**Background**
Moulders of technical housings and crates use moulds that are large for their clamping force. They lose hours getting these moulds into and out of ordinary machines. They need a hydraulic injection moulding machine with an open mould space, which also colours its own material and takes its mouldings out unattended. We expect to build 120 a year.

**Goals**
- Clamp with at least 2,700 kN.
- Take moulds up to 950 mm wide, 800 mm high and 450 to 850 mm thick, with a moving half up to 1.3 t. They go in from above or from either side, with no part of the machine dismantled.
- Open the platens to at least 1,150 mm, with at least 1,200 mm of clear side access.
- Keep the platens flat and parallel within 0.3 mm across a 600 mm mould at full force.
- Inject at least 650 cm³ at 1,750 bar and 280 cm³/s, including glass-filled plastics at 300 °C.
- Eject with at least 70 kN over 170 mm.
- Set mouldings up to 10 kg down beside the machine.
- Last 7 million cycles.

**Constraints**
- Moulds have 160 mm centring rings up to 15 mm high, M20 fixing holes on a 140 mm grid, an M24 ejector coupling and sprue seats of 16 mm radius.
- Plot 8 x 4 m with doors shut; height 5.2 m; mass with oil 25 t.
- Supply 400 V three-phase, 125 A; cooling water; air at 6 bar.
- Guarding to EN ISO 20430.
- Works cost below €180,000.
- We have fabrication, machining, sheet-metal, paint and assembly shops. Foundries, forges, heat treaters, plastics and rubber moulders, and suppliers of hydraulics, drives and controls are within reach.

# The design

**An open mould space has to be paid for in the frame**

The mould space decides the layout. With four tie bars, 2,700 kN puts 675 kN in each, so at 100 N/mm² a bar is 93 mm thick. The bars must also stand outside a 950 mm mould, and they still block the sides unless one is withdrawn. I therefore carry the force round the mould space in a C-frame.

Two S355 plates, 150 mm thick with 740 mm between them, form the C, and four 60 mm cross plates join them. At 3,000 kN the section under the throat is 770 mm high and 300 mm thick in total, with its middle 895 mm below the machine axis. Bending gives 3,000,000 × 895 / (300 × 770² / 6) = 91 N/mm² and tension 13, so about 104 N/mm² before the corners and tapped holes. The corners are one fatigue risk over 7 million cycles. I give them radii of 220 to 250 mm and mill them smooth. I estimate 200 N/mm² there, still to be tested. The clamp rails' tapped holes are another: a notch factor of three makes about 310.

Flame-cut plate serves the cost target: it needs no pattern for a frame over 3 m long. The plates are stress-relieved after flame-cutting, before their seats are milled.

**The frame opens, but the mould must not**

That bending turns the uprights by about 2 mrad, or 2 mm over a 980 mm platen. A platen bolted rigidly to the ram would gape at the top. A ball joint would follow the tilt, but would put 3,000 kN through one spot at the platen's middle. I use two flexures of 42CrMo4. Each has a waist 90 x 180 mm, and its pads bear 235 mm above and below the axis. Direct stress is 3,000,000 / (2 × 90 × 180) = 93 N/mm². Bending a 160 mm waist by 2 mrad adds about 118. The waists' stiffness moves the clamp force only about 20 mm off the axis.

The moving platen stands on two size 45 rails, so the mould half's weight doesn't hang on the ram; its tipping moment still passes through the flexures. Dowels in upright slots let the platen lift as the frame spreads.

Both platens are 1,100 x 980 mm in ductile iron. At 120 a year a pattern pays, and casting puts ribs where the force runs. The fixed platen is 330 mm deep with a 130 mm face. Clamping presses it onto the uprights, so four M36 screws are enough: opening and weight pull about 50 kN on each. The cylinder is pulled away from its uprights, so it has twelve M36 screws at 250 kN each.

**Force and speed from different cylinders**

A toggle would need resetting for each mould thickness. A direct ram covers the whole range with its 900 mm stroke. At 239 bar, 2,700 kN needs 379 mm; I take a 400 mm ram, which gives 3,003 kN. Moving that ram at 400 mm/s would take about 3,000 l/min. Instead, a 90/45 travel cylinder moves it with 153 l/min, while a prefill valve lets oil in from a header tank. At 250 bar the same cylinder breaks the mould open with 119 kN.

The C45 ram is bored out to 302 mm, which saves about 560 kg of the mass allowance. Oil outside it puts 111 N/mm² on the inner wall. A bronze bush guides the front and a screwed-in piston guides the tail.

**Injection beside the screw, not behind it**

A 60 mm screw with 270 mm stroke sweeps 763 cm³. One cylinder behind it would add about half a metre, use most of the spare floor length, and force the screw drive through the piston. I put two cylinders beside the screw. Their 230 mm pistons on 190 mm tubes stay still while the injection housing slides. The two annuli give 567 kN at 215 bar, or 2,005 bar on the melt. The carriage cylinders sit inside the same tubes and take no extra length.

Glass-filled melt decides the steels. Barrel and screw are nitriding steels, and the tip, check ring, seat, head and nozzle are H13. At 2,000 bar the 60/150 mm barrel sees 276 N/mm² of hoop stress before its screw and probe holes. At 3,000 N m the 42 mm feed root sees 206 N/mm² in shear. A radial piston motor drives the screw directly.

Two 40 cm³ pumps on servo motors give 240 l/min at 3,000 rpm. They slow down when no oil is needed, which suits the 125 A supply better than pumps that always run.

**Guards, colour and take-out**

The gates slide 1,400 mm outside the fixed clamp covers. Each has a locking switch and a separate sensor, and the sensors act on a monitored valve that blocks closing. Covers, doors and cabinet are laser-cut sheet, folded or rolled, which needs no tooling at this volume. Windows are polycarbonate.

A bought dosing unit adds colour at the hopper's neck. The robot carries mouldings to a fenced zone behind the machine, because one at the end would lengthen the plot. Its single lift arm stays under 5.2 m, so I don't need a telescopic one. Arm, fittings and a 12 kg load weigh about 440 N, against the drive's 580 N.

I buy the rails, bearings, seals, pumps, valves, motors, loaders and switchgear. Their makers' seats fix many of our sizes.

**Order of building**

The frame is set on its feet first, then takes its rails and fixed platen. The cylinder is bolted on. The ram enters from the front with its plate and flexures; the guide piston is larger than the bush, so it enters from behind before the cap. The moving platen follows, then the base, pumps, cabinet and bed. The injection unit is built aside and lowered on. Dosing unit, columns, guards, robot and fence come last.

**Check against the brief**

- Clamp force: met, 3,003 kN at 239 bar.
- Mould sizes: met; 950 x 800 mm fits the 1,100 x 980 mm platens, and the gap runs from 400 to 1,300 mm. The rails and platen are laid out for a 1.5 t moving half.
- Mould loading: met from above and from the operator's side; missed from the rear, where the robot and its fence stand in the way. The two rear fence panes, with post and rails, must become one interlocked door; how the mould passes under the robot has to be worked out.
- Platen opening: met, 1,300 mm.
- Side access: narrowly missed. There are about 1,350 mm between the gate's lock tongue and the sensor, but the fixed platen stands behind part of that and leaves about 1,160 mm straight into the mould space. An 850 mm mould still passes. The gates must slide 1,450 mm, which leaves about 1,210 mm.
- Flat and parallel: to be tested. I estimate 0.13 mm of dishing in the fixed platen; the moving platen's and the tilt between them must be added.
- Shot and melt pressure: met by calculation, 763 cm³ and 2,005 bar. The barrel head's ten M16 screws then hold up to 1,000 kN on its 80 mm spigot, which is to be tested hot. At 100 kN each, hot M16 screws could let melt burst out; they must become M20, and the barrel's end be checked for them.
- Injection rate: to be tested. The screw's 115 mm/s gives 325 cm³/s, but at full pressure that takes 65 kW for 2.3 s from two 22 kW drives. Even 280 cm³/s at 1,750 bar takes 49 kW before losses; the drives' short-time rating must cover that, or they must be larger.
- 300 °C and glass-filled plastics: to be tested.
- Ejection: met, 82 kN over 200 mm.
- Take-out: to be tested. The lift drive has the force for 12 kg, but the four 40 mm suction cups hold only about 300 N at 0.6 bar of vacuum, and less sideways. They reach down to about 1.2 m, so a table or conveyor must stand in the zone, on wheels, as it blocks a mould's way in from the rear. The cups must be 60 mm: sideways, at 0.5 friction, they hold 340 N instead of 150 against a moulding's 98.
- Seven million cycles: to be tested. First, fatigue must be worked out at the frame's tapped holes and at the cylinder's prefill opening, where the wall sees 84 N/mm² before the notch.
- Mould and nozzle interfaces: met, except that the M20 grid has no holes on its two centre lines, nor in the moving platen's two lower corners; the centring bores are 30 and 40 mm deep, and the nozzle has a 15 mm radius. Both platens need the centre-line holes; the tallest mould ends above the two corner ones.
- Plot and height: met, about 7.2 x 3.65 m with hoses and pipes, and 4.65 m high with the arm up.
- Mass: the estimate is 20.2 t with oil, and adding up the pieces points to 22 or 23 t. That may leave only 2 t, so the limit isn't shown to be met until every piece is added up and the machine weighed.
- Supply: to be tested. 74 kW connected is 107 A at a power factor of one; the drives' real power factor, a loaded 16 A socket box and the injection peak can use up the margin to 125 A. The sockets bring it to 123 A, and injecting with 65 kW instead of the drives' 44 adds 30 A. The controller must then hold back the barrel heaters' 27 A; whether the supply carries the remaining 126 A, and the losses, for 2.3 s must still be checked. Water and air connections are provided.
- EN ISO 20430: to be tested, once safety distances, stopping times and performance levels are worked out.
- Works cost: not costed; it must be priced against the €180,000 before release.

The weakest spot is breaking open a thin mould. The travel cylinder pulls 500 mm below the axis, which makes 60 kN m. With a 450 mm mould, the ram's two guides are only about 170 mm apart and carry some 355 kN each, for which bush and guide piston must still be calculated. Until this is tested, the opening pressure should be limited for thin moulds. Full screw torque and full screw speed together also exceed the pump drives' continuous power, so the controller must keep the pair within it.

**Fence, gates and barrel head still to change**

The changes named above aren't yet in the model that follows. All but the heater and screw control hold up its release.

design.py (build123d, millimetres) builds the pieces and their assembly, and ends with product, the parts list, where each made piece names the folder of its shop programs. Its other words: bodies: what moves as one, the first standing still; joins: how the copies of a body hold; joints: a tree, each at 0 in the pose drawn; stops: copies that meet at the end of a range; couples: gears, screws, belts and cables; cables: drawn only; order: each copy with the way it comes from, and how far; show: about six seconds of the product at work; bends: pressed aside as the other moves; yearly: how many are made in a year; spec: the ratings, loads, sizes and flows of such a product; drives: what moves each axis; tools: tool points with their payload; unit: two parts of one bought reducer or screw; harnesses: wires and cables with their ends, holds and runs, cut to length; fills: oil, gas, sand, potting or vacuum in a vessel, not drawn. Part 1 of 13:

FILE: design.py
"""Tie-bar-less hydraulic injection moulding machine, 3000 kN, screw 60, with dosing unit and take-out robot.

x = 0 is the fixed platen's mould face, y = 0 the machine axis, z = 0 the floor. The plates of a weldment share its datum.
"""
import math
from functools import cache
from itertools import count, cycle

from build123d import *


# Main sizes
AXIS_Z = 1510  # machine axis above the floor
DECK_Z = 900  # top of the base
SOLE_Z = 85  # underside of base and frame
END_X = 3500  # injection end
TAIL_X = -3400  # clamp end
SIDE_Y = 985  # half the width over doors and gates
DAYLIGHT = 1300
CLAMP_STROKE = 900
EJECTOR_STROKE = 200
CARRIAGE_STROKE = 550
SCREW_STROKE = 270
SCREW_D = 60
GATE_STROKE = 1400
SQUEEZE = 0.14  # share of a seal's section
DRAFT, CAST_R, STOCK = 1.5, 12, 5  # of castings; stock on cast and flame-cut faces that are machined

X, Y, Z = Vector(1, 0, 0), Vector(0, 1, 0), Vector(0, 0, 1)
BOTH = (-1, 1)  # operator's side first
CUT = Mode.SUBTRACT
HOME = Location()
GREEN, GREY, BLACK, LIGHT, ORANGE = "#86c232 paint", "#4a4a4c paint", "#232529 paint", "#a9a7a3 paint", "#d9531e paint"

# Metric threads: pitch, clearance hole, cap head, counterbore, key
METRIC = {4: (0.7, 4.5, 7, 8, 3), 5: (0.8, 5.5, 8.5, 10, 4), 6: (1, 6.6, 10, 11, 5), 8: (1.25, 9, 13, 14, 6), 10: (1.5, 11, 16, 18, 8), 12: (1.75, 14, 18, 20, 10),
          16: (2, 17.5, 24, 26, 14), 20: (2.5, 22, 30, 33, 17), 24: (3, 26, 36, 40, 19), 30: (3.5, 33, 45, 48, 22), 36: (4, 39, 54, 58, 27)}
G1_4, G3_8, G1_2, G3_4, G1, G1_1_2 = 13.16, 16.66, 20.96, 26.44, 33.25, 47.8  # pipe threads, ISO 228
PITCHES = {G1_4: 1.337, G3_8: 1.337, G1_2: 1.814, G3_4: 1.814, G1: 2.309, G1_1_2: 2.309}
STUD_L = {G1_4: 12, G3_8: 12, G1_2: 14, G3_4: 16, G1: 18, G1_1_2: 22}
PORT_DEPTH = {size: STUD_L[size] + math.ceil(3 * pitch) for size, pitch in PITCHES.items()}
FINE = {18: 1, 30: 2}  # the threads of gate sensor and ejector rod
BUTTON = {5: (9.5, 2.75, 3), 6: (10.5, 3.3, 4), 8: (14, 4.4, 5)}  # button head: diameter, height, key


# ---------------------------------------------------------------- Features
# Sketches square to x are in (y, z), square to y in (x, z), square to z in (x, y).

def plane(axis, at):
    return {"x": Plane.YZ.offset(at), "y": Plane.XZ.offset(-at), "z": Plane.XY.offset(at)}[axis]


def place(origin, z_dir, x_dir=None):
    return Plane(origin=origin, x_dir=x_dir, z_dir=z_dir).location


def grid(us, vs):
    return [(u, v) for u in us for v in vs]


def about(half, centre=0):
    return centre - half, centre + half


def circle_of(diameter, count, start=0):
    turns = [math.radians(start + 360 * k / count) for k in range(count)]
    return [(diameter / 2 * math.cos(a), diameter / 2 * math.sin(a)) for a in turns]


def rect(u0, u1, v0, v1, radius=0):
    return [(u0, v0, radius), (u1, v0, radius), (u1, v1, radius), (u0, v1, radius)]


def mirrored(half):
    """A whole outline from its half on the side u > 0."""
    return half + [(-p[0], *p[1:]) for p in reversed(half)]


def left_and_right(*outlines):
    return [[(s * u, *rest) for u, *rest in points] for s in BOTH for points in outlines]


def round_about(points, count):
    """An outline, repeated about the origin."""
    return [[(*tuple(Vector(u, v).rotate(Axis.Z, 360 * k / count))[:2], *rest) for u, v, *rest in points] for k in range(count)]


def outline(points):
    """A closed sketch through corners (u, v) or (u, v, radius)."""
    with BuildSketch(mode=Mode.PRIVATE) as sketch:
        Polygon(*[p[:2] for p in points], align=None)
        for u, v, *radius in points:
            if any(radius):
                fillet(sketch.vertices().sort_by_distance((u, v, 0))[0], radius[0])
    return sketch.sketch


def pad(axis, sketch, start, end, mode=Mode.ADD):
    extrude(plane(axis, min(start, end)) * sketch, amount=abs(end - start), dir={"x": X, "y": Y, "z": Z}[axis], mode=mode)


def prism(axis, points, start, end, mode=Mode.ADD):
    pad(axis, outline(points), start, end, mode)


def drafted(axis, sketch, start, end, mode=Mode.ADD, taper=DRAFT):
    """A cast form that narrows from start to end."""
    return extrude(plane(axis, start) * sketch, amount=abs(end - start), dir={"x": X, "y": Y, "z": Z}[axis] * math.copysign(1, end - start), taper=taper, mode=mode)


def cored(outlines, face, floor):
    """Cast pockets that open square to x, through a face and its stock."""
    pockets = []
    for points in outlines:
        with BuildPart(mode=Mode.PRIVATE) as pocket:
            drafted("x", outline(points), face + math.copysign(STOCK, face - floor), floor)
            fillet(pocket.edges().filter_by_position(Axis.X, *about(0.1, floor)), CAST_R)
        pockets.append(pocket.part)
    add(pockets, mode=CUT)


def stud(size, length, pitch=None):
    """The start of a turned profile: a threaded end with chamfer and relief, up to a shoulder at 0."""
    pitch = pitch or FINE.get(size) or METRIC[size][0]
    core = size - round(1.5 * pitch, 1)
    return [(-length, core), ((size - core) / 2 - length, size), (-2 * pitch, size), (-2 * pitch, core), (0, core)]


def shifted(profile, by):
    return [(at + by, d) for at, d in profile]


def flipped(profile):
    return [(-at, d) for at, d in reversed(profile)]


def machined(seats):
    """Takes the stock off a casting. seats: the way that each faces, and the box that is cleared before it."""
    for _, box in seats:
        block(*box, CUT)


def block(x0, x1, y0, y1, z0, z1, mode=Mode.ADD):
    prism("z", rect(x0, x1, y0, y1), z0, z1, mode)


def boss(axis, diameter, start, end, centres=((0, 0),), mode=Mode.ADD):
    with BuildSketch(mode=Mode.PRIVATE) as sketch, Locations(*centres):
        Circle(diameter / 2)
    pad(axis, sketch.sketch, start, end, mode)


def bore(axis, diameter, start, end, centres=((0, 0),)):
    boss(axis, diameter, start, end, centres, CUT)


def slots(axis, length, width, start, end, centres, angle=0):
    with BuildSketch(mode=Mode.PRIVATE) as sketch, Locations(*centres):
        SlotOverall(length, width, rotation=angle)
    pad(axis, sketch.sketch, start, end, CUT)


def hexagon(axis, flats, start, end, centres=((0, 0),), mode=Mode.ADD):
    with BuildSketch(mode=Mode.PRIVATE) as sketch, Locations(*centres):
        RegularPolygon(flats / 2, 6, major_radius=False)
    pad(axis, sketch.sketch, start, end, mode)


def turned(axis, profile, mode=Mode.ADD):
    """A solid of revolution about x or z through (position, diameter) or (position, diameter, corner radius)."""
    rows = [(profile[0][0], 0), *profile, (profile[-1][0], 0)]
    corners = [(at, d / 2, *r) if axis == "x" else (d / 2, at, *r) for at, d, *r in rows]
    revolve(Plane.XZ * outline(corners), Axis.X if axis == "x" else Axis.Z, mode=mode)


def box_tube(axis, u0, u1, v0, v1, wall, start, end):
    prism(axis, rect(u0, u1, v0, v1, 2 * wall), start, end)
    prism(axis, rect(u0 + wall, u1 - wall, v0 + wall, v1 - wall, wall), start, end, CUT)


def folded(points, t):
    """The section of a sheet that lies left of a line of corners; bends have an inside radius of one thickness."""
    line = [Vector(*p) for p in points]
    ways = [(b - a).normalized() for a, b in zip(line, line[1:])]
    face, back = [], []
    for corner, before, after in zip(line, ways[:1] + ways, ways + ways[-1:]):
        turn = before.cross(after).Z
        behind = corner + Z.cross(before + after) * (t / (1 + before.dot(after)))
        radii = (0, 0) if abs(turn) < 1e-6 else (2 * t, t) if turn > 0 else (t, 2 * t)
        face.append((corner.X, corner.Y, radii[0]))
        back.append((behind.X, behind.Y, radii[1]))
    return face + back[::-1]


def pan(width, height, depth, t):
    """A panel with its face on z = 0 and four edges folded up, relieved at the corners."""
    relief = 2 * t + 0.5
    prism("y", folded([(0, depth), (0, 0), (width, 0), (width, depth)], t), relief, height - relief)
    prism("x", folded([(0, depth), (0, 0), (height, 0), (height, depth)], t), relief, width - relief)


def strand(points, diameter, bend=0, mode=Mode.ADD):
    """A round section led through corners that are bent to a radius."""
    with BuildLine(mode=Mode.PRIVATE) as way:
        FilletPolyline(*points, radius=bend) if bend else Polyline(*points)
    with BuildSketch(Plane(origin=points[0], z_dir=Vector(points[1]) - Vector(points[0])), mode=Mode.PRIVATE) as section:
        Circle(diameter / 2)
    sweep(section.sketch, way.wire(), mode=mode)


def hose(points, diameter, inside, ends):
    """A hose led smoothly through points; ends: the ways in which it starts and arrives."""
    with BuildLine(mode=Mode.PRIVATE) as way:
        Spline(*points, tangents=ends, tangent_scalars=(1, 1))
    with BuildSketch(Plane(origin=points[0], z_dir=ends[0]), mode=Mode.PRIVATE) as section:
        Circle(diameter / 2)
        Circle(inside / 2, mode=CUT)
    sweep(section.sketch, way.wire())


# ---------------------------------------------------------------- Fastenings

class Screws:
    """The like screws of one fastening. points: under the heads, which face `way`; grip: what they clamp; on: the places of the piece in whose frame they are given."""
    every = []

    def __init__(self, size, length, grip, way, points, on=HOME, head="Cap"):
        self.size, self.length, self.grip, self.piece = size, length, grip, f"{head} screw M{size}x{length}"
        self.seats = [place(p, way) for p in points]
        self.places = [at * seat for at in (on if isinstance(on, list) else [on]) for seat in self.seats]
        before = len(Screws.places_of(self.piece))
        self.copies = [f"{self.piece}-{before + k + 1}" for k in range(len(self.places))]
        Screws.every.append(self)

    @staticmethod
    def places_of(piece):
        return [at for screws in Screws.every if screws.piece == piece for at in screws.places]

    def seen_from(self, at):
        return self.seats if at is None else [at.inverse() * p for p in self.places]

    def of(self, k):
        """The copies on the k-th place."""
        return self.copies[k * len(self.seats):(k + 1) * len(self.seats)]

    def threads(self, at=None, places=1):
        """The tapped holes of a bought unit that these screws go into."""
        depth = self.length + self.size / 2
        return [thread(False, self.size, (s * Pos(0, 0, -self.grip)).position, (s * Pos(0, 0, -depth)).position) for s in self.seen_from(at)[:places * len(self.seats)]]

    def steps(self, k=None, further=0, then=()):
        """One step of the order for each way from which they go in; further, then: the rest of their way, where room is short."""
        ways = {}
        for copy, at in zip(self.copies, self.places):
            if k is None or copy in self.of(k):
                ways.setdefault(tuple(round(c, 6) + 0 for c in at.z_axis.direction), []).append(copy)
        return [lead(copies, Vector(way) * (self.length + 5 + further), *then) for way, copies in ways.items()]


def drill(seats, diameter, top, bottom):
    with Locations(*[seat * Pos(0, 0, (top + bottom) / 2) for seat in seats]):
        Cylinder(diameter / 2, top - bottom, mode=CUT)


def clear(screws, at=None, sink=0):
    """Clearance holes, counterbored by sink, in the piece that stands at `at` (left out: the one that they are given on)."""
    drill(screws.seen_from(at), METRIC[screws.size][1], 0, -screws.grip)
    if sink:
        drill(screws.seen_from(at), METRIC[screws.size][3], sink, 0)


def slotted(screws, length):
    """Clearance slots along x, in a piece that lies flat under screws which stand far apart."""
    top = screws.seats[0]
    slots("z", length, METRIC[screws.size][1], top.position.Z, spot(top, 0, 0, -screws.grip).Z, [(seat.position.X, seat.position.Y) for seat in screws.seats])


def tap(screws, at=None):
    drill(screws.seen_from(at), screws.size, -screws.grip, -screws.length - screws.size / 2)


def thread(male, d, start, end, pitch=None):
    return {"male": male, "d": d, "pitch": pitch or PITCHES.get(d) or METRIC[d][0], "from": list(start), "to": list(end)}


def passage(seats, diameter, depth):
    """An oil or water way; up to 26 it ends in a twist drill's point."""
    drill(seats, diameter, 0, -depth)
    if diameter <= 26:
        with Locations(*[seat * Pos(0, 0, -depth) for seat in seats]):
            Cone(0, diameter / 2, 0.3 * diameter, align=(Align.CENTER, Align.CENTER, Align.MAX), mode=CUT)


def port(seats, size, diameter, depth):
    """Pipe-thread ports, ISO 1179, and the passages behind them."""
    drill(seats, size, 0, -PORT_DEPTH[size])
    passage(seats, diameter, depth)


def port_threads(seats, size):
    return [thread(False, size, seat.position, spot(seat, 0, 0, -PORT_DEPTH[size])) for seat in seats]


def spot(at, *point):
    return (at * Pos(*point)).position


def put(copies, way=Z, travel=300):
    return {"put": [copies] if isinstance(copies, str) else copies, "from": list(way), "travel": travel}


def lead(copy, *moves):
    """A step in several straight moves, from its place outward."""
    return {"put": [copy] if isinstance(copy, str) else copy, "path": [list(m) for m in moves]}


def group(name, *steps):
    return {"group": name, "steps": list(steps)}


def each(piece, count, first=1):
    return [f"{piece}-{first + k}" for k in range(count)]


def copies_in(steps):
    return [c for s in steps for c in (copies_in(s["steps"]) if "group" in s else s["put"]) if not c.startswith("@")]


def make_cap_screw(size, length):  # ISO 4762
    head, key = METRIC[size][2], METRIC[size][4]
    with BuildPart() as screw:
        turned("z", [(-length, size - 1.2), (0.6 - length, size), (0, size), (0, head), (0.9 * size, head), (size, head - 0.2 * size)])
        hexagon("z", key, 0.45 * size, size, mode=CUT)
    return screw.part


def make_button_screw(size, length):  # ISO 7380
    head, high, key = BUTTON[size]
    with BuildPart() as screw:
        turned("z", [(-length, size - 1.2), (0.6 - length, size), (0, size), (0, head), (0.15 * high, head), (0.7 * high, 0.8 * head, high), (high, 0.46 * head)])
        hexagon("z", key, 0.4 * high, high, mode=CUT)
    return screw.part


# ---------------------------------------------------------------- Bought units that several modules use

# Profile rails: width, height, waist, hole pitch, screw, counterbore depth, block top above the rail's foot
RAIL = {30: (28, 26, 20.5, 80, 8, 12, 45), 45: (45, 38, 33, 105, 12, 17, 60)}
BLOCK_H, BLOCK_L = RAIL[30][6], 120  # square block 30, long
BLOCK_HOLES = grid(about(30), about(20))
BLOCK_THREADS = [thread(False, 8, (x, y, BLOCK_H), (x, y, BLOCK_H - 12)) for x, y in BLOCK_HOLES]
STOP_D, STOP_H, STOP_STUD = 32, 16, 37
BUFFER_D, BUFFER_H = 25, 30
BACKED_GROOVES = {5: (6.8, 1.7), 7: (9.5, 2.5)}  # by cord: the O-ring's room, and the thickness of its back-up ring


def rail_section(size, play=0):
    w, h, n = RAIL[size][0] / 2 + play, RAIL[size][1], RAIL[size][2] / 2 + play
    return mirrored([(w, -play), (w, 0.45 * h), (n, 0.58 * h), (n, 0.68 * h), (w, 0.8 * h), (w, 0.95 * h + play), (w - 0.05 * h, h + play)])


def rail_holes(size, length):
    pitch = RAIL[size][3]
    count = int((length - 30) // pitch)
    return [length / 2 + (k - count / 2) * pitch for k in range(count + 1)]


def rail_screws(size, length, on, stops=(), step=1):  # enough for the load, where a rail's maker asks for one in every hole
    """A screw in every step-th hole, but for those, by number, that take a stop."""
    _, height, _, _, screw, sink, _ = RAIL[size]
    holes = rail_holes(size, length)
    return Screws(screw, {30: 25, 45: 35}[size], height - sink, Z, [(x, 0, height - sink) for x in holes[:-1:step] + holes[-1:] if x not in [holes[k] for k in stops]], on)


def rail_stops(length, rails, stops):
    return [at * Pos(rail_holes(30, length)[k], 0, RAIL[30][1]) for at in rails for k in stops]


def tap_stops(places, at):
    drill([at.inverse() * p for p in places], 8, -RAIL[30][1], -STOP_STUD - 4)


def travel_between(length, stops, first, last):
    """The range of the blocks that stand at first and last along a rail with two stops."""
    low, high = (rail_holes(30, length)[k] for k in stops)
    return [low - first + (STOP_D + BLOCK_L) / 2, high - last - (STOP_D + BLOCK_L) / 2]


def make_rail(size, length):
    _, height, _, _, screw, sink, _ = RAIL[size]
    with BuildPart() as rail:
        prism("x", rail_section(size), 0, length)
        with Locations(*[(x, 0, height) for x in rail_holes(size, length)]):
            CounterBoreHole(METRIC[screw][1] / 2, METRIC[screw][3] / 2, sink)
    return rail.part


def make_rail_stop():
    with BuildPart() as stop:
        turned("z", [(-STOP_STUD, 8), (0, 8), (0, STOP_D), (STOP_H, STOP_D, 2)])
        hexagon("z", 6, STOP_H - 6, STOP_H, mode=CUT)
    return stop.part


def make_guide_block():
    with BuildPart() as carriage:
        block(*about(46.5), -30, 30, 6, BLOCK_H)
        block(*about(BLOCK_L / 2), -29, 29, 6, BLOCK_H - 2)
        prism("x", rail_section(30, 0.1), *about(BLOCK_L / 2), CUT)
        bore("z", 8, BLOCK_H - 12, BLOCK_H, BLOCK_HOLES)
    return carriage.part


def make_buffer():
    with BuildPart() as buffer:
        turned("z", [(-10, 8), (0, 8), (0, BUFFER_D), (BUFFER_H, BUFFER_D, 2)])
    return buffer.part


def make_machine_mount(diameter, height, stud, reach):
    with BuildPart() as mount:
        turned("z", [(0, 0.9 * diameter), (height / 4, 0.9 * diameter), (height / 4, diameter), (0.75 * height, diameter, 12), (height, 0.5 * diameter), (height, stud), (reach, stud)])
        hexagon("z", 0.7 * stud, reach, reach + 15)
    return mount.part


def cylinder_barrel(piston, rod, stroke, screws):
    """Barrel and bore of a front-flanged oil cylinder; the flange's face is z = 0 and the rod leaves toward +z. The oil enters a recess at each end."""
    head, cap = -0.6 * piston, -stroke - 1.1 * piston
    boss("z", 1.24 * piston, cap - 0.4 * piston, 0)
    bore("z", piston, cap, head)
    bore("z", piston - 8, cap - piston / 4, head + piston / 4)
    bore("z", rod + 0.1, head, 0)
    clear(screws, sink=25)


def make_o_ring(inside, cord):
    with BuildPart() as ring:
        Torus((inside + cord) / 2, cord / 2)
    return ring.part


def ring_room(axis, inside, outside, start, end, centres=((0, 0),)):
    """A groove of rectangular section."""
    with BuildSketch(mode=Mode.PRIVATE) as sketch, Locations(*centres):
        Circle(outside / 2)
        Circle(inside / 2, mode=CUT)
    pad(axis, sketch.sketch, start, end, CUT)


def face_groove(ring, inward):
    """Inside, outside, mouth and floor of the groove for an O-ring (inside, cord) that seals on a face at 0, squeezed by a fifth."""
    inside, cord = ring
    return inside - 0.6 * cord, inside + 2 * cord, 0, inward * 0.8 * cord


def backed_groove(ring, x, diameter, outward):
    """Inside, outside, start and end of the groove in a spigot for an O-ring at x and its back-up ring, which lies on the side away from the oil."""
    cord = ring[1]
    (room, backing), back = BACKED_GROOVES[cord], x + outward * cord / 2
    return diameter - 1.6 * cord, diameter, *sorted((back - outward * room, back + outward * backing))


def make_backed_o_ring(ring, diameter):  # a bought set of O-ring and concave back-up ring, drawn as one
    inside, cord = ring
    floor, bore_d, _, back = backed_groove(ring, 0, diameter, 1)
    with BuildPart() as seal:
        boss("z", bore_d, 0.35 * cord, back)
        bore("z", floor, 0.35 * cord, back)
        Torus((inside + cord) / 2, cord / 2)
    return seal.part


def make_cylinder_rod(piston, rod, stroke, reach, stud):
    back = -stroke - 0.6 * piston
    with BuildPart() as output:
        turned("z", [(back - piston / 2, piston - 0.1), (back, piston - 0.1), (back, rod), (reach, rod), (reach, stud), (reach + 1.5 * stud, stud)])
    return output.part


# ---------------------------------------------------------------- C-frame

FRAME_T, FRAME_IN = 150, 370  # side plates, and half the room between them
FRAME_OUT, FRAME_Y = FRAME_IN + FRAME_T, FRAME_IN + FRAME_T / 2
FRAME_FRONT, FRAME_BACK, FRAME_HEEL = 820, -2160, -2070
FRAME_TOP, THROAT_Z = 1760, 1000
SPACER_T, SPACER_H, SOLE_W = 60, 620, 300
SOLE_X = (-1850, 600)
FRAME_FOOT_Y, FOOT_THREAD, FOOT_PITCH, FOOT_NUT_H = 300, 24, 2, 19
FRAME_FEET = grid(SOLE_X, about(FRAME_FOOT_Y))
PLATEN_W, PLATEN_H, FIXED_T, MOVING_T = 1100, 980, 330, 220
CENTRING_D = 160  # platen 160, H7
MOULD_HOLES = [(y, z) for y, z in grid(range(-420, 421, 140), range(-420, 421, 140)) if y and z]  # M20 on the 140 grid
MOULD_HOLE_L = 45
CLAMP_RAIL_X, CLAMP_RAIL_L = -1500, 1095
UPRIGHT_R, HAUNCH, SEAT_Z = 240, 130, AXIS_Z - 265
FRONT_CORNER = [(FIXED_T + 4, SEAT_Z), (FIXED_T + 4, THROAT_Z - 4, UPRIGHT_R), (CLAMP_RAIL_X + CLAMP_RAIL_L + 5, THROAT_Z - 4)]
REAR_CORNER = [(CLAMP_RAIL_X - 5, THROAT_Z - 4), (-1580, THROAT_Z - 4, 220), (-1750, 1120, 250), (-1800, FRAME_TOP)]
DOWEL_D, DOWEL_L = 20, 60
PLATEN_HEEL_R, CONE_X, CONE_D, EYE_BOLT_Y = UPRIGHT_R - 10, 40, 270, 280
FIXED_FACE_T, MOVING_FACE_T = 130, 70  # the fixed platen spans the frame: under a mould of 600 x 600 it dishes 0.13
SPAN_RIB = (170, 300)  # the two ribs from upright to upright, over and under the axis
PLATEN_LIP, LIP_T = 11, 25  # the rim that stays as cast round each mould face
FIXED_POCKETS = [rect(*about(246), *about(SPAN_RIB[0]), 50), rect(*about(110), -440, -SPAN_RIB[1], 30), *left_and_right(
    [(286, -SPAN_RIB[0], 25), (415, -SPAN_RIB[0], 25), (415, SPAN_RIB[0], 25), (286, SPAN_RIB[0], 25), (286, 120, 25), (344, 85, 25), (344, -85, 25), (286, -120, 25)],  # round the tie anchor's pad
    rect(175, 415, SPAN_RIB[1], 440, 30), rect(155, 415, -440, -SPAN_RIB[1], 30), *[rect(480, 620, *span, 25) for span in ((-440, -335), (-285, -25), (25, 285), (335, 440))])]
TOP_CORE, TOP_CORE_Z = rect(FIXED_FACE_T - 5, FIXED_T - 50, *about(130), 25), SPAN_RIB[1]  # under the robot's stand
RETURN_Y, RETURN_Z, RETURN_D, PIPE_BUSH_D = 280, 440, 42, 70  # the clamp's return pipe

ON_AXIS = Pos(0, 0, AXIS_Z)
FRAME_PLATES_AT = [Pos(0, s * FRAME_Y, 0) for s in BOTH]
SPACERS_AT = [Pos(-1560, 0, 280), Pos(560, 0, 730)]
PLATEN_DOWELS_AT, CYLINDER_DOWELS_AT = ([place((x, y, AXIS_Z + z), X) for y in about(FRAME_Y)] for x, z in ((FIXED_T, 0), (FRAME_BACK, 85)))
CLAMP_RAILS_AT = [Pos(CLAMP_RAIL_X, s * FRAME_Y, THROAT_Z) for s in BOTH]
CLAMP_RAIL_SCREWS = rail_screws(45, CLAMP_RAIL_L, CLAMP_RAILS_AT, step=2)
FIXED_PLATEN_SCREWS = Screws(36, 240, 180, -X, [(FIXED_T - 180, y, z) for y, z in grid(about(FRAME_Y), about(210))], ON_AXIS)  # the clamp presses the platen on; opening and weight pull 50 kN on a screw


def frame_blank(stock=0):
    """The flame-cut plate; stock: on the seats of base and cylinder, and all along the throat."""
    front, seat, throat, back = FRAME_FRONT + stock, FIXED_T - stock, THROAT_Z + stock, FRAME_BACK - stock
    nose = [(front, SOLE_Z), (front, DECK_Z + 20), (FRAME_FRONT - 4, DECK_Z + 20), (FRAME_FRONT - 4, 1290, 300), (705, 1510, 300), (705, FRAME_TOP, 60), (seat, FRAME_TOP)]
    if stock:
        inside = [(seat, throat, UPRIGHT_R), *[(x + stock, min(z + throat - REAR_CORNER[0][1], FRAME_TOP), *r) for x, z, *r in REAR_CORNER[1:]]]
    else:
        inside = [(seat, SEAT_Z), *FRONT_CORNER, (FRONT_CORNER[-1][0], throat), (REAR_CORNER[0][0], throat), *REAR_CORNER]
    upright = [(back, FRAME_TOP), (back, SEAT_Z), (FRAME_BACK + 4, SEAT_Z)]
    haunch = [(FRAME_BACK + 4, SEAT_Z - 55, 140), (FRAME_BACK - HAUNCH, 1030, 150), (FRAME_BACK - HAUNCH, 720, 150)]
    feet = [(FRAME_HEEL - 40, 570, 100), (FRAME_HEEL, SOLE_Z), (-1290, SOLE_Z), (-1290, 230, 60), (50, 230, 60), (50, SOLE_Z)]
    prism("y", nose + inside + upright + haunch + feet, *about(FRAME_T / 2))


def dowel_holes(places, at):
    drill([at.inverse() * p for p in places], DOWEL_D, DOWEL_L / 2 + 2, -DOWEL_L / 2 - 2)


def make_dowel():  # ISO 8735, without its thread for the puller
    with BuildPart() as dowel:
        boss("z", DOWEL_D, *about(DOWEL_L / 2))
        chamfer(dowel.edges().filter_by(GeomType.CIRCLE), 2)
    return dowel.part


def make_frame_plate():
    with BuildPart() as plate:
        frame_blank()
        bore("y", 110, *about(FRAME_T / 2), [(620, 1665), (-1665, 170), (-1950, 1640)])  # for slings
        for screws in (CLAMP_RAIL_SCREWS, FIXED_PLATEN_SCREWS, CYLINDER_SCREWS, BASE_SCREWS, OUTRIGGER_SCREWS, CLAMP_SCALE_SCREWS):
            tap(screws, FRAME_PLATES_AT[0])
        for screws in (OUTRIGGER_SCREWS, CLAMP_MANIFOLD_SCREWS, HOSE_CLIP_SCREWS, DISTRIBUTOR_SCREWS, FIELD_BOX_SCREWS, RUNNER_BOX_SCREWS, SHELF_SCREWS, FILLER_FRAME_SCREWS):
            tap(screws, FRAME_PLATES_AT[1])
        dowel_holes(PLATEN_DOWELS_AT + CYLINDER_DOWELS_AT, FRAME_PLATES_AT[0])
        tap_mounts(TIE_MOUNTS_AT[2:6], FRAME_PLATES_AT[1])
    return plate.part


def make_frame_spacer():
    with BuildPart() as plate:
        block(0, SPACER_T, *about(FRAME_IN), 0, SPACER_H)
        bore("x", PIPE_BUSH_D, 0, SPACER_T, [(RETURN_Y, RETURN_Z - SPACERS_AT[0].position.Z)])
        tap(HOSE_BLOCK_SCREWS, SPACERS_AT[0])
        tap(PURGE_TRAY_SCREWS, SPACERS_AT[1])
        tap_mounts(TIE_MOUNTS_AT[6:8], SPACERS_AT[0])
    return plate.part


def make_frame_sole():
    with BuildPart() as plate:
        block(*about(SOLE_W / 2), *about(FRAME_IN), 0, SPACER_T)
        bore("z", FOOT_THREAD, 0, SPACER_T, grid([0], about(FRAME_FOOT_Y)))
    return plate.part


FIXED_SECTION = [(0, -PLATEN_H / 2), (FIXED_T, -PLATEN_H / 2, PLATEN_HEEL_R), (FIXED_T, PLATEN_H / 2, 10), (0, PLATEN_H / 2)]
FIXED_RIM = rect(*about(PLATEN_W / 2 + PLATEN_LIP), *about(PLATEN_H / 2 + PLATEN_LIP), CAST_R)


def top_core(mode=CUT):
    with BuildPart(mode=Mode.PRIVATE) as core:
        drafted("z", outline(TOP_CORE), PLATEN_H / 2 + 5 * STOCK, TOP_CORE_Z)
        fillet(core.edges().group_by(Axis.Z)[0], CAST_R)
    add(core.part, mode=mode)


def make_fixed_platen():
    with BuildPart() as platen:
        prism("y", FIXED_SECTION, *about(PLATEN_W / 2))
        drafted("x", outline(FIXED_RIM), 0, LIP_T)
        turned("x", [(0, CENTRING_D), (CONE_X, CENTRING_D), (FIXED_FACE_T, CONE_D)], CUT)
        cored(FIXED_POCKETS, FIXED_T, FIXED_FACE_T)
        top_core()
        bore("x", 20, 0, MOULD_HOLE_L, MOULD_HOLES)
        bore("z", 30, PLATEN_H / 2 - 55, PLATEN_H / 2, grid([130], about(FRAME_Y)))  # for eye bolts
        dowel_holes(PLATEN_DOWELS_AT, ON_AXIS)
        clear(FIXED_PLATEN_SCREWS, sink=FIXED_T)
        for screws in (ANCHOR_SCREWS, PURGE_SCREWS, COLUMN_SCREWS, STAND_SCREWS):
            tap(screws, ON_AXIS)
    return platen.part


# ---------------------------------------------------------------- Moving platen, flexures and ejector

FLEXURE_L, FLEXURE_W, FLEXURE_Y, FLEXURE_WAIST, FLEXURE_H, FLEXURE_SEAT = 340, 180, 200, 90, 520, 10
RAM_PLATE_T = 190
PLATEN_BACK = -DAYLIGHT - MOVING_T
RAM_PLATE_X = PLATEN_BACK + FLEXURE_SEAT - FLEXURE_L  # its front face
RAM_X = RAM_PLATE_X - RAM_PLATE_T  # the ram's front face
STOP_ROD_Z, STOP_ROD_L = 240, (PLATEN_BACK - RAM_PLATE_X) / 2 - 0.1
SHOE_T, SHOE_CHEEK, SHOE_H, SHOE_Z = 30, 29.8, 105, THROAT_Z + RAIL[45][6]
NOTCH_Y, NOTCH_Z = 350, SHOE_Z + SHOE_T - AXIS_Z  # where the platen sits on its shoes
MOVING_SECTION = mirrored([(NOTCH_Y, -PLATEN_H / 2), (NOTCH_Y, NOTCH_Z, 20), (PLATEN_W / 2, NOTCH_Z), (PLATEN_W / 2, PLATEN_H / 2)])
MOVING_RIM = [(y + math.copysign(PLATEN_LIP, y), z + math.copysign(PLATEN_LIP, z), CAST_R) for y, z, *_ in MOVING_SECTION]
OUTER_POCKET_Y, MOVING_POCKET_R = 302, 20
FLEXURE_SEATS = left_and_right(rect(FLEXURE_Y - FLEXURE_W / 2 - 12, OUTER_POCKET_Y + 12, *about(FLEXURE_H / 2 + 0.5), 11))  # they run out into the outer pockets
MOVING_BANDS = ((-430, -270), (-200, 200), (270, 430))  # the ribs between them stand under the flexures' pads
MOVING_POCKETS = [*[rect(*about(38), *band, MOVING_POCKET_R) for band in MOVING_BANDS],
                  *left_and_right(*[rect(82, 258, *band, MOVING_POCKET_R) for band in MOVING_BANDS], *[rect(OUTER_POCKET_Y, 505, *band, MOVING_POCKET_R) for band in ((-365, -270), *MOVING_BANDS[1:])])]
EJECTOR_Z, EJECTOR_BAR_T, EJECTOR_GUIDE_Y, EJECTOR_GUIDE_L, YOKE_T, EJECTOR_ROD_L = 380, 50, 60, 260, 30, 385
EJECTOR_X = PLATEN_BACK - EJECTOR_STROKE - 5  # the bar's front face
EJECTOR_RIB, EJECTOR_RIB_T = rect(*about(75), *about(315), 10), 124  # between the yokes: at 98 kN the bar's ends turn 1 mrad, within the bushes' play
EJECTOR_GUIDES = grid(about(EJECTOR_GUIDE_Y), about(EJECTOR_Z))
YOKE_X = PLATEN_BACK - EJECTOR_GUIDE_L - YOKE_T
EJECTOR_REACH = EJECTOR_X - EJECTOR_BAR_T - YOKE_X
TRAVEL_Z = -500  # the fast-travel cylinder, under the axis
EJECTOR_HEAD, EJECTOR_HEAD_L, YOKE_HALF, EJECTOR_SENSOR_PLACE = 110, 38, (88, 58), (72, 40)
SCALE_L, SCALE_Y, SCALE_Z = CLAMP_STROKE + 160, -330, 970  # the clamp's position transducer

MOVING_PLATEN_AT = Pos(-DAYLIGHT, 0, AXIS_Z)
RAM_PLATE_AT = Pos(RAM_PLATE_X, 0, AXIS_Z)
EJECTOR_AT = Pos(EJECTOR_X, 0, AXIS_Z)
FLEXURES_AT = [Pos(PLATEN_BACK + FLEXURE_SEAT, s * FLEXURE_Y, AXIS_Z) for s in BOTH]
CLAMP_BLOCKS_AT = [place((-DAYLIGHT - MOVING_T / 2, s * FRAME_Y, THROAT_Z), Z, s * X) for s in BOTH]
SHOES_AT = [at * Pos(0, 0, RAIL[45][6]) for at in CLAMP_BLOCKS_AT]
YOKES_AT = [place((YOKE_X, 0, AXIS_Z + s * EJECTOR_Z), X, Y) for s in BOTH]
SHOE_SCREWS = Screws(12, 35, 17, Z, [(x, y, 17) for x, y in grid(about(40), about(50))], SHOES_AT)
# The platen stands on its shoes by its weight, and tows each by a dowel in an upright slot: as the frame spreads, it lifts 2.6 and pitches clear of the rails.
SHOE_SLOT = (DOWEL_D + 0.1, 30, 6)
SHOE_PIN_SEAT = place((0, PLATEN_W / 2 - FRAME_Y, 70), Y)
SHOE_PINS_AT = [at * SHOE_PIN_SEAT for at in SHOES_AT]
FLEXURE_FRONT_SCREWS = Screws(16, 70, 45, -X, [(-45, y, z) for y, z in grid(about(50), about(235))], FLEXURES_AT)
FLEXURE_REAR_SCREWS = Screws(16, 55, 30, X, [(30 - FLEXURE_L, y, z) for y, z in grid(about(50), about(84))], FLEXURES_AT)
YOKE_SCREWS = Screws(12, 35, 17, -Z, [(x, 0, YOKE_T - 17) for x in about(EJECTOR_GUIDE_Y)], YOKES_AT)
EJECTOR_CYLINDER_SCREWS = Screws(10, 35, 15, -Z, [(x, y, -15) for x, y in grid(about(22), about(42))], YOKES_AT)
EJECTOR_PORTS = [place((s * EJECTOR_HEAD / 2, 0, -EJECTOR_HEAD_L / 2), s * X) for s in BOTH]  # forward, back
EJECTOR_SENSOR_AT = YOKES_AT[1] * Pos(*EJECTOR_SENSOR_PLACE)
MAGNET_AT = place((-DAYLIGHT - MOVING_T / 4, SCALE_Y, AXIS_Z - PLATEN_H / 2), -Z, X)
CLAMP_SCALE_AT = Pos(MAGNET_AT.position.X + CLAMP_STROKE / 2, -FRAME_IN, SCALE_Z)
CLAMP_SCALE_SCREWS = Screws(5, 16, 8, Y, [(x, 8, -28) for x in about(SCALE_L / 2 - 150)], CLAMP_SCALE_AT)


def make_clamp_block():
    top = RAIL[45][6]
    with BuildPart() as carriage:
        prism("x", mirrored([(42, 9.5), (42, top - 22), (60, top - 22), (60, top)]), *about(48.5))
        block(*about(69.5), -41, 41, 9.5, top - 2.5)
        prism("x", rail_section(45, 0.1), -70, 70, CUT)
        hexagon("x", 11, 69.5, 74, [(0, top - 11)])  # grease nipple
        boss("x", 6.5, 74, 82, [(0, top - 11)])
        tap(SHOE_SCREWS, CLAMP_BLOCKS_AT[0])
    return carriage.part


def make_platen_shoe():
    _, side, pin = SHOE_PIN_SEAT.position
    inner, outer = about(SHOE_CHEEK / 2, side + SHOE_T / 2)
    with BuildPart() as shoe:
        prism("x", [(-70, 0), (outer, 0), (outer, SHOE_H), (inner, SHOE_H), (inner, SHOE_T), (-70, SHOE_T)], -80, 80)
        prism("y", rect(*about(SHOE_SLOT[0] / 2), *about(SHOE_SLOT[1] / 2, pin), SHOE_SLOT[2]), inner, outer, CUT)
        clear(SHOE_SCREWS, sink=SHOE_T)
    return shoe.part


def make_moving_platen():
    with BuildPart() as platen:
        prism("x", MOVING_SECTION, -MOVING_T, 0)
        drafted("x", outline(MOVING_RIM), 0, -LIP_T)
        cored(MOVING_POCKETS, -MOVING_T, -MOVING_FACE_T)
        for seat in FLEXURE_SEATS:
            prism("x", seat, -MOVING_T, FLEXURE_SEAT - MOVING_T, CUT)
        turned("x", [(-MOVING_T, 50), (-30, 50), (-30, CENTRING_D), (0, CENTRING_D)], CUT)
        bore("x", 20, -MOULD_HOLE_L, 0, [(y, z) for y, z in MOULD_HOLES if z > NOTCH_Z + 30 or abs(y) < NOTCH_Y - 30])
        bore("x", 20, -MOVING_T, 40 - MOVING_T, EJECTOR_GUIDES)
        bore("x", 24, -MOVING_T, 45 - MOVING_T, [(0, STOP_ROD_Z)])
        bore("z", 30, PLATEN_H / 2 - 55, PLATEN_H / 2, grid([-MOVING_T / 2], about(EYE_BOLT_Y)))  # for eye bolts
        drill([MOVING_PLATEN_AT.inverse() * MAGNET_AT], 8, 0, -16)
        tap(FLEXURE_FRONT_SCREWS, MOVING_PLATEN_AT)
        dowel_holes(SHOE_PINS_AT, MOVING_PLATEN_AT)
        tap(CLAMP_TOW_SCREWS, MOVING_PLATEN_AT)
        tap_mounts(TIE_MOUNTS_AT[:2], MOVING_PLATEN_AT)
    return platen.part


def make_clamp_transducer():
    middle = SCALE_Y + FRAME_IN
    with BuildPart() as transducer:
        prism("x", rect(*about(18, middle), -18, 18, 4), *about(SCALE_L / 2))
        boss("x", 12, -SCALE_L / 2 - 14, 0, [(middle, 0)])  # its lead's gland
        for seat in CLAMP_SCALE_SCREWS.seats:
            prism("x", [(0, -38), (8, -38), (8, -18), (middle, -18), (middle, 0), (0, 0)], *about(10, seat.position.X))
        clear(CLAMP_SCALE_SCREWS)
    return transducer.part


def make_position_magnet():
    reach = MAGNET_AT.position.Z - SCALE_Z - 20
    with BuildPart() as magnet:
        turned("z", [(-12, 8), (0, 8), (0, 13), (reach - 10, 13), (reach - 10, 28), (reach, 28)])
        hexagon("z", 14, 0, 8)
    return magnet.part


FLEXURE_TOP, FLEXURE_WEB = FLEXURE_H / 2, 60
FLEXURE_HALF = [(-3, 205), (0, 210), (0, FLEXURE_TOP), (-45, FLEXURE_TOP), (-45, 200, 30), (-150, FLEXURE_WAIST / 2, 120), (30 - FLEXURE_L, FLEXURE_WAIST / 2, 22), (30 - FLEXURE_L, 105), (-FLEXURE_L, 105)]
FLEXURE_SECTION = FLEXURE_HALF + [(x, -z, *r) for x, z, *r in reversed(FLEXURE_HALF)]
FLEXURE_POCKET = [(-30, -85, 16), (-30, 85, 16), (-115, 0, 16)]


def make_flexure():
    with BuildPart() as flexure:
        prism("y", FLEXURE_SECTION, *about(FLEXURE_W / 2))
        for s in BOTH:  # pockets steer the force to the two pads
            prism("y", FLEXURE_POCKET, s * FLEXURE_WEB / 2, s * FLEXURE_W / 2, CUT)
        clear(FLEXURE_FRONT_SCREWS)
        clear(FLEXURE_REAR_SCREWS)
    return flexure.part


EJECTOR_GUIDE_D = 29.95
STOP_ROD = [*stud(24, 36), (0, 60), (STOP_ROD_L - 10, 60), (STOP_ROD_L, 40)]
EJECTOR_GUIDE = [*stud(20, 30), (0, EJECTOR_GUIDE_D), (EJECTOR_GUIDE_L - 2, EJECTOR_GUIDE_D), (EJECTOR_GUIDE_L, 28)]
EJECTOR_ROD = [*stud(30, 45), (0, 45), (EJECTOR_ROD_L - 2, 45), (EJECTOR_ROD_L, 41)]


def make_stop_rod():
    with BuildPart() as rod:
        turned("z", STOP_ROD)
        bore("x", 10, 15, 30, [(0, STOP_ROD_L / 2)])  # for a pin spanner
    return rod.part


def make_ejector_guide():
    with BuildPart() as rod:
        turned("z", EJECTOR_GUIDE)
        bore("z", 12, EJECTOR_GUIDE_L - 26, EJECTOR_GUIDE_L)
    return rod.part


def make_ejector_bar():
    with BuildPart() as bar:
        prism("x", rect(*about(YOKE_HALF[0]), *about(EJECTOR_Z + YOKE_HALF[1]), 10), -EJECTOR_BAR_T, 0)
        bore("x", 5, -EJECTOR_BAR_T, 12 - EJECTOR_BAR_T, [(EJECTOR_SENSOR_PLACE[0], EJECTOR_Z + EJECTOR_SENSOR_PLACE[1])])
        prism("x", EJECTOR_RIB, -EJECTOR_RIB_T, 0)
        bore("x", 70, -EJECTOR_RIB_T, 0, [(0, STOP_ROD_Z)])
        bore("x", 30, -EJECTOR_BAR_T - 5, 0)
        for diameter, centres in ((38, EJECTOR_GUIDES), (20, grid([0], about(EJECTOR_Z)))):
            bore("x", diameter, -EJECTOR_BAR_T, 0, centres)
    return bar.part


def make_ejector_bush():
    with BuildPart() as bush:
        boss("x", 38, -EJECTOR_BAR_T, 0)
        bore("x", 30, -EJECTOR_BAR_T, 0)
    return bush.part


def make_ejector_rod():
    with BuildPart() as rod:
        turned("x", EJECTOR_ROD)
        bore("z", 8, 10, 25, [(25, 0)])  # for a pin spanner
        bore("x", 24, EJECTOR_ROD_L - 50, EJECTOR_ROD_L)  # M24 coupling for the mould
    return rod.part


def make_ejector_yoke():
    with BuildPart() as yoke:
        prism("z", rect(*about(YOKE_HALF[0]), *about(YOKE_HALF[1]), 10), 0, YOKE_T)
        bore("z", 32, 0, YOKE_T)
        bore("z", 12, 0, YOKE_T, [EJECTOR_SENSOR_PLACE])
        clear(YOKE_SCREWS, sink=YOKE_T)
        bore("z", EJECTOR_CYLINDER_SCREWS.size, 0, YOKE_T, [tuple(seat.position)[:2] for seat in EJECTOR_CYLINDER_SCREWS.seats])
    return yoke.part


def make_ejector_cylinder_case():  # both ports lie in the head; a tube beside the barrel leads to the cap end
    tube, cap = [(-34, 0)], -EJECTOR_STROKE - 62
    with BuildPart() as case:
        prism("z", rect(*about(EJECTOR_HEAD / 2), *about(EJECTOR_HEAD / 2), 6), -EJECTOR_HEAD_L, 0)
        boss("z", 16, cap - 10, 0, tube)
        cylinder_barrel(50, 28, EJECTOR_STROKE, EJECTOR_CYLINDER_SCREWS)
        for seat, depth in zip(EJECTOR_PORTS, (24, 40)):
            port([seat], G3_8, 9, depth)
        bore("z", 7, cap, -EJECTOR_HEAD_L / 2, tube)
        bore("x", 8, -38, 0, [(0, cap)])
    return case.part


def make_ejector_sensor_case():
    with BuildPart() as case:
        turned("z", [(-EJECTOR_STROKE - 70, 12), (-EJECTOR_STROKE - 56, 12), (-EJECTOR_STROKE - 56, 18), (0, 18), (0, 12), (14, 12)])
        hexagon("z", 19, -8, 0)
        bore("z", 6.1, -EJECTOR_STROKE - 35, 14)
    return case.part


def make_ejector_sensor_rod():
    with BuildPart() as rod:
        turned("z", [(-EJECTOR_STROKE - 30, 6), (EJECTOR_REACH, 6), (EJECTOR_REACH, 5), (EJECTOR_REACH + 8, 5)])
    return rod.part


# ---------------------------------------------------------------- Clamp cylinder

RAM_D, RAM_L, RAM_BORE, GUIDE_PISTON_L = 400, 1140, 300, 60  # 3000 kN at 239 bar
CYLINDER_D, CYLINDER_BORE, CYLINDER_NOSE, CYLINDER_L, CYLINDER_FLANGE_T = 570, 425, 70, 1110, 180  # the oil passes between ram and bore
BUSH_D, BUSH_L, RAM_SEAL_L, RAM_GLAND_T, CAP_T = 430, 165, 20, 45, 90
BUSH_BORE = RAM_D + 0.1  # it closes by 0.07 as it is pressed in, which leaves the ram 0.13
CAP_LEAD_IN = [(-CYLINDER_L, CYLINDER_BORE + 5), (8 - CYLINDER_L, CYLINDER_BORE)]
TRAVEL_BORE, TRAVEL_ROD = 90, 45  # it breaks the mould open with 119 kN
PREFILL_X, PREFILL_Y = -3130, 300
TRAVEL_REACH = RAM_X - FRAME_BACK + CYLINDER_FLANGE_T
HEADER_L, HEADER_W, HEADER_H, HEADER_T, HEADER_LID_T = 820, 350, 605, 4, 5
HEADER_X, HEADER_Y, HEADER_Z = -3350, 410, 1340
HEADER_REACH, HEADER_STEP, HEADER_LEVEL = 945, 465, 555  # its top spreads over the cylinder, so that the oil stays above the bore when the ram has drawn its 113 l
HEADER_LEG_Z, HEADER_LEG_W, HEADER_LEG_D = 717, 40, 80
HEADER_BREATHER, BREATHER_NECK = (HEADER_L / 2, -HEADER_Y), 58
HEADER_INLET, HEADER_OVERFLOW, INLET_D, STUB_L = (700, 60), (530, 55), 28, 60  # pipes in the tank's floor
PREFILL_D, PREFILL_BORE, SLEEVE_HOLE = 150, 125, 164
CAP_RING, PISTON_RING, PREFILL_RING = (413, 7), (330, 5), (140, 5)  # O-rings: inside, cord
CAP_RING_X, WIPER_D, WIPER_L = 18, 416, 10
CYLINDER_RIBS = (-170, 0, 170)

CYLINDER_AT = Pos(FRAME_BACK, 0, AXIS_Z)
RAM_AT = Pos(RAM_X, 0, AXIS_Z)
RAM_GLAND_AT = CYLINDER_AT * Pos(CYLINDER_NOSE, 0, 0)
CAP_AT = CYLINDER_AT * Pos(-CYLINDER_L, 0, 0)
TRAVEL_AT = place((FRAME_BACK - CYLINDER_FLANGE_T, 0, AXIS_Z + TRAVEL_Z), X, Y)
PREFILL_AT = place((PREFILL_X, PREFILL_Y, AXIS_Z), Y, X)
HEADER_AT = Pos(HEADER_X, HEADER_Y, HEADER_Z)
HEADER_LEGS_AT = [*[Pos(x, FRAME_OUT, HEADER_LEG_Z) for x in about((HEADER_L + HEADER_LEG_W) / 2 + HEADER_T, HEADER_X + HEADER_L / 2)],  # two at its ends, and one under its overhang
                  place((HEADER_X + HEADER_L / 2, -FRAME_OUT, HEADER_LEG_Z), Z, -X)]
HEADER_BREATHER_AT = HEADER_AT * Pos(*HEADER_BREATHER, HEADER_H + 5)
FORCE_PORT, GAUGE_PORT = place((-320, 275, -170), Y, X), place((-320, 0, CYLINDER_D / 2 - 4), Z, X)
BLEED_PORT, PLUG_FACE_D = GAUGE_PORT * Pos(-60, 0), 42  # the cylinder is filled and bled here
PILOT_PORT = place((0, 95, 55), Y)
TRAVEL_PORTS = [place((0, -70, z), -Y) for z in (-CLAMP_STROKE - 109, -45)]  # close, open
CYLINDER_SCREWS = Screws(36, 240, CYLINDER_FLANGE_T, -X, [(-CYLINDER_FLANGE_T, s * FRAME_Y + y, z) for s in BOTH for y, z in grid(about(36), CYLINDER_RIBS)], CYLINDER_AT)
RAM_GLAND_SCREWS = Screws(20, 55, 24, X, [(24, y, z) for y, z in circle_of(490, 8)], RAM_GLAND_AT)  # the seal pushes with 467 kN, a third of their preload
CAP_SCREWS = Screws(30, 110, 58, -X, [(-58, y, z) for y, z in circle_of(490, 16, 180 / 16)], CAP_AT)
RAM_SCREWS = Screws(16, 160, 130, X, [(130 - RAM_PLATE_T, y, z) for y, z in grid(about(55), about(140))], RAM_PLATE_AT)
TRAVEL_SCREWS = Screws(16, 55, 25, -Z, [(x, y, -25) for x, y in grid(about(52), about(52))], TRAVEL_AT)

PREFILL_SCREWS = Screws(20, 55, 25, Z, [(x, y, 25) for x, y in circle_of(190, 6)], PREFILL_AT)
HEADER_LEG_SCREWS = Screws(8, 20, 4, -Y, [(0, -4, z) for z in (25, 95)], HEADER_LEGS_AT)


CYLINDER_FLANGE = mirrored([(0.5, TRAVEL_Z - 93), (100, TRAVEL_Z - 90, 30), (150, -300, 60), (FRAME_OUT, -240, 30), (FRAME_OUT, 240, 30), (150, 320, 60), (0.5, 324)])
FLANGE_WEB, RIB_HALF, GUSSET_L, SCREW_SEAT_Y, LUG_TOP, ROD_HOLE = 64, 36, 70, 372, TRAVEL_Z + 66, 70
CYLINDER_BOSSES = [(Vector(PREFILL_X - FRAME_BACK, PREFILL_Y, 0), 266), (FORCE_PORT.position, 85)]
CYLINDER_SEATS = [(-CYLINDER_FLANGE_T - 5 * STOCK, -CYLINDER_FLANGE_T, *ys, *zs) for ys, zs in (  # faced for the screws' heads and the travel cylinder
    *[(sorted((s * SCREW_SEAT_Y, s * PLATEN_W / 2)), about(250)) for s in BOTH], (about(150), about(100, TRAVEL_Z)))]
CYLINDER_PADS = [(*about(d / 2, top.X), top.Y, top.Y + 2 * STOCK, *about(d / 2, top.Z)) for top, d in CYLINDER_BOSSES]


def lean(reach):
    """One degree of draft over this length."""
    return math.ceil(reach * math.tan(math.radians(1)))


def flange_section(y):
    """Web and ribs at this distance from the parting."""
    more, tip = lean(FRAME_OUT + 1 - abs(y)), -2 * CYLINDER_FLANGE_T
    web, half = -FLANGE_WEB - more, RIB_HALF + more
    ribs = [corner for z in CYLINDER_RIBS for corner in ((web, z - half, CAST_R), (tip, z - half), (tip, z + half), (web, z + half, CAST_R))]
    lug = [(STOCK + more, 2 * TRAVEL_Z), (-CYLINDER_FLANGE_T - more, 2 * TRAVEL_Z), (-CYLINDER_FLANGE_T - more, LUG_TOP + more), (web, LUG_TOP + more, 3 * CAST_R)]
    return plane("y", y) * outline([*lug, *ribs, (web, CYLINDER_D), (STOCK + more, CYLINDER_D)])


def cylinder_casting():
    """Solid and with its stock; it is moulded lying, with the bosses up. Ribs carry the screws' seats into the barrel."""
    back, reach, span = -CYLINDER_FLANGE_T - STOCK, FRAME_OUT + 1, about(CYLINDER_L)
    gussets = mirrored([(reach, CYLINDER_NOSE), (reach, back), (SCREW_SEAT_Y, back - 3, CAST_R), (CYLINDER_BORE / 2 - 30, back - GUSSET_L)])
    with BuildPart(mode=Mode.PRIVATE) as flange:
        loft([flange_section(y) for y in (-reach, 0, reach)], ruled=True)
        prism("z", [(x, y, *r) for y, x, *r in gussets], *span, Mode.INTERSECT)
        prism("x", CYLINDER_FLANGE, *span, Mode.INTERSECT)
    nose, collar = CYLINDER_D + 2 * STOCK, CYLINDER_D + 64
    turned("x", [(-CYLINDER_L - STOCK, CYLINDER_D), (-FLANGE_WEB - 2, CYLINDER_D, 30), (-FLANGE_WEB - 2, collar), (STOCK, collar), (STOCK, nose, 25), (CYLINDER_NOSE + STOCK, nose)])
    add(flange.part)
    for top, diameter in CYLINDER_BOSSES:
        with BuildSketch(mode=Mode.PRIVATE) as foot, Locations((top.X, top.Z)):
            Circle(diameter / 2)
        drafted("y", foot.sketch, 0, top.Y + STOCK)


def make_clamp_cylinder():
    with BuildPart() as cylinder:
        cylinder_casting()
        turned("x", [(-CYLINDER_L, 2 * CYLINDER_L), (0, 2 * CYLINDER_L), (0, CYLINDER_D), (CYLINDER_NOSE, CYLINDER_D)], Mode.INTERSECT)
        for box in CYLINDER_SEATS + CYLINDER_PADS:
            block(*box, CUT)
        bore("x", CYLINDER_BORE, -CYLINDER_L, CYLINDER_NOSE)
        turned("x", CAP_LEAD_IN, CUT)
        bore("x", BUSH_D, CYLINDER_NOSE - RAM_SEAL_L - BUSH_L, CYLINDER_NOSE)
        bore("y", PREFILL_BORE, 0, PREFILL_Y, [(PREFILL_X - FRAME_BACK, 0)])
        bore("x", ROD_HOLE, -CYLINDER_FLANGE_T, 0, [(0, TRAVEL_Z)])
        bore("z", 30, 265, 325, [(-FLANGE_WEB / 2 - 5, 0)])  # for an eye bolt
        port([FORCE_PORT], G3_4, 18, 190)
        port([GAUGE_PORT], G1_2, 8, 85)
        port([BLEED_PORT], G1, 12, 85)
        drill([GAUGE_PORT, BLEED_PORT], PLUG_FACE_D, 5, 0)
        dowel_holes(CYLINDER_DOWELS_AT, CYLINDER_AT)
        clear(CYLINDER_SCREWS)
        for screws in (RAM_GLAND_SCREWS, CAP_SCREWS, TRAVEL_SCREWS, PREFILL_SCREWS):
            tap(screws, CYLINDER_AT)
    return cylinder.part


def make_travel_cylinder_case():
    with BuildPart() as case:
        prism("z", rect(-70, 70, -70, 70, 6), -TRAVEL_SCREWS.grip, 0)
        boss("y", 38, TRAVEL_PORTS[0].position.Y, 0, [(0, seat.position.Z) for seat in TRAVEL_PORTS])
        cylinder_barrel(TRAVEL_BORE, TRAVEL_ROD, CLAMP_STROKE, TRAVEL_SCREWS)
        port(TRAVEL_PORTS, G3_4, 19, 38)
    return case.part


def make_holding_valve():
    with BuildPart() as valve:
        boss("z", G3_4, -STUD_L[G3_4], 0)
        hexagon("z", 36, 0, HOLDING_PORT.position.Z)
        port([HOLDING_PORT], G3_4, 16, 70)
    return valve.part


HOLDING_PORT = Pos(0, 0, 45)
CAP_SPIGOT = RAM_X - RAM_L - GUIDE_PISTON_L - FRAME_BACK + CYLINDER_L
RAM_BUSH = [(-BUSH_L, BUSH_D - 3), (5 - BUSH_L, BUSH_D + 0.08), (0, BUSH_D + 0.08)]
RAM_GLAND = [(0, CYLINDER_D), (RAM_GLAND_T - 3, CYLINDER_D), (RAM_GLAND_T, CYLINDER_D - 6)]
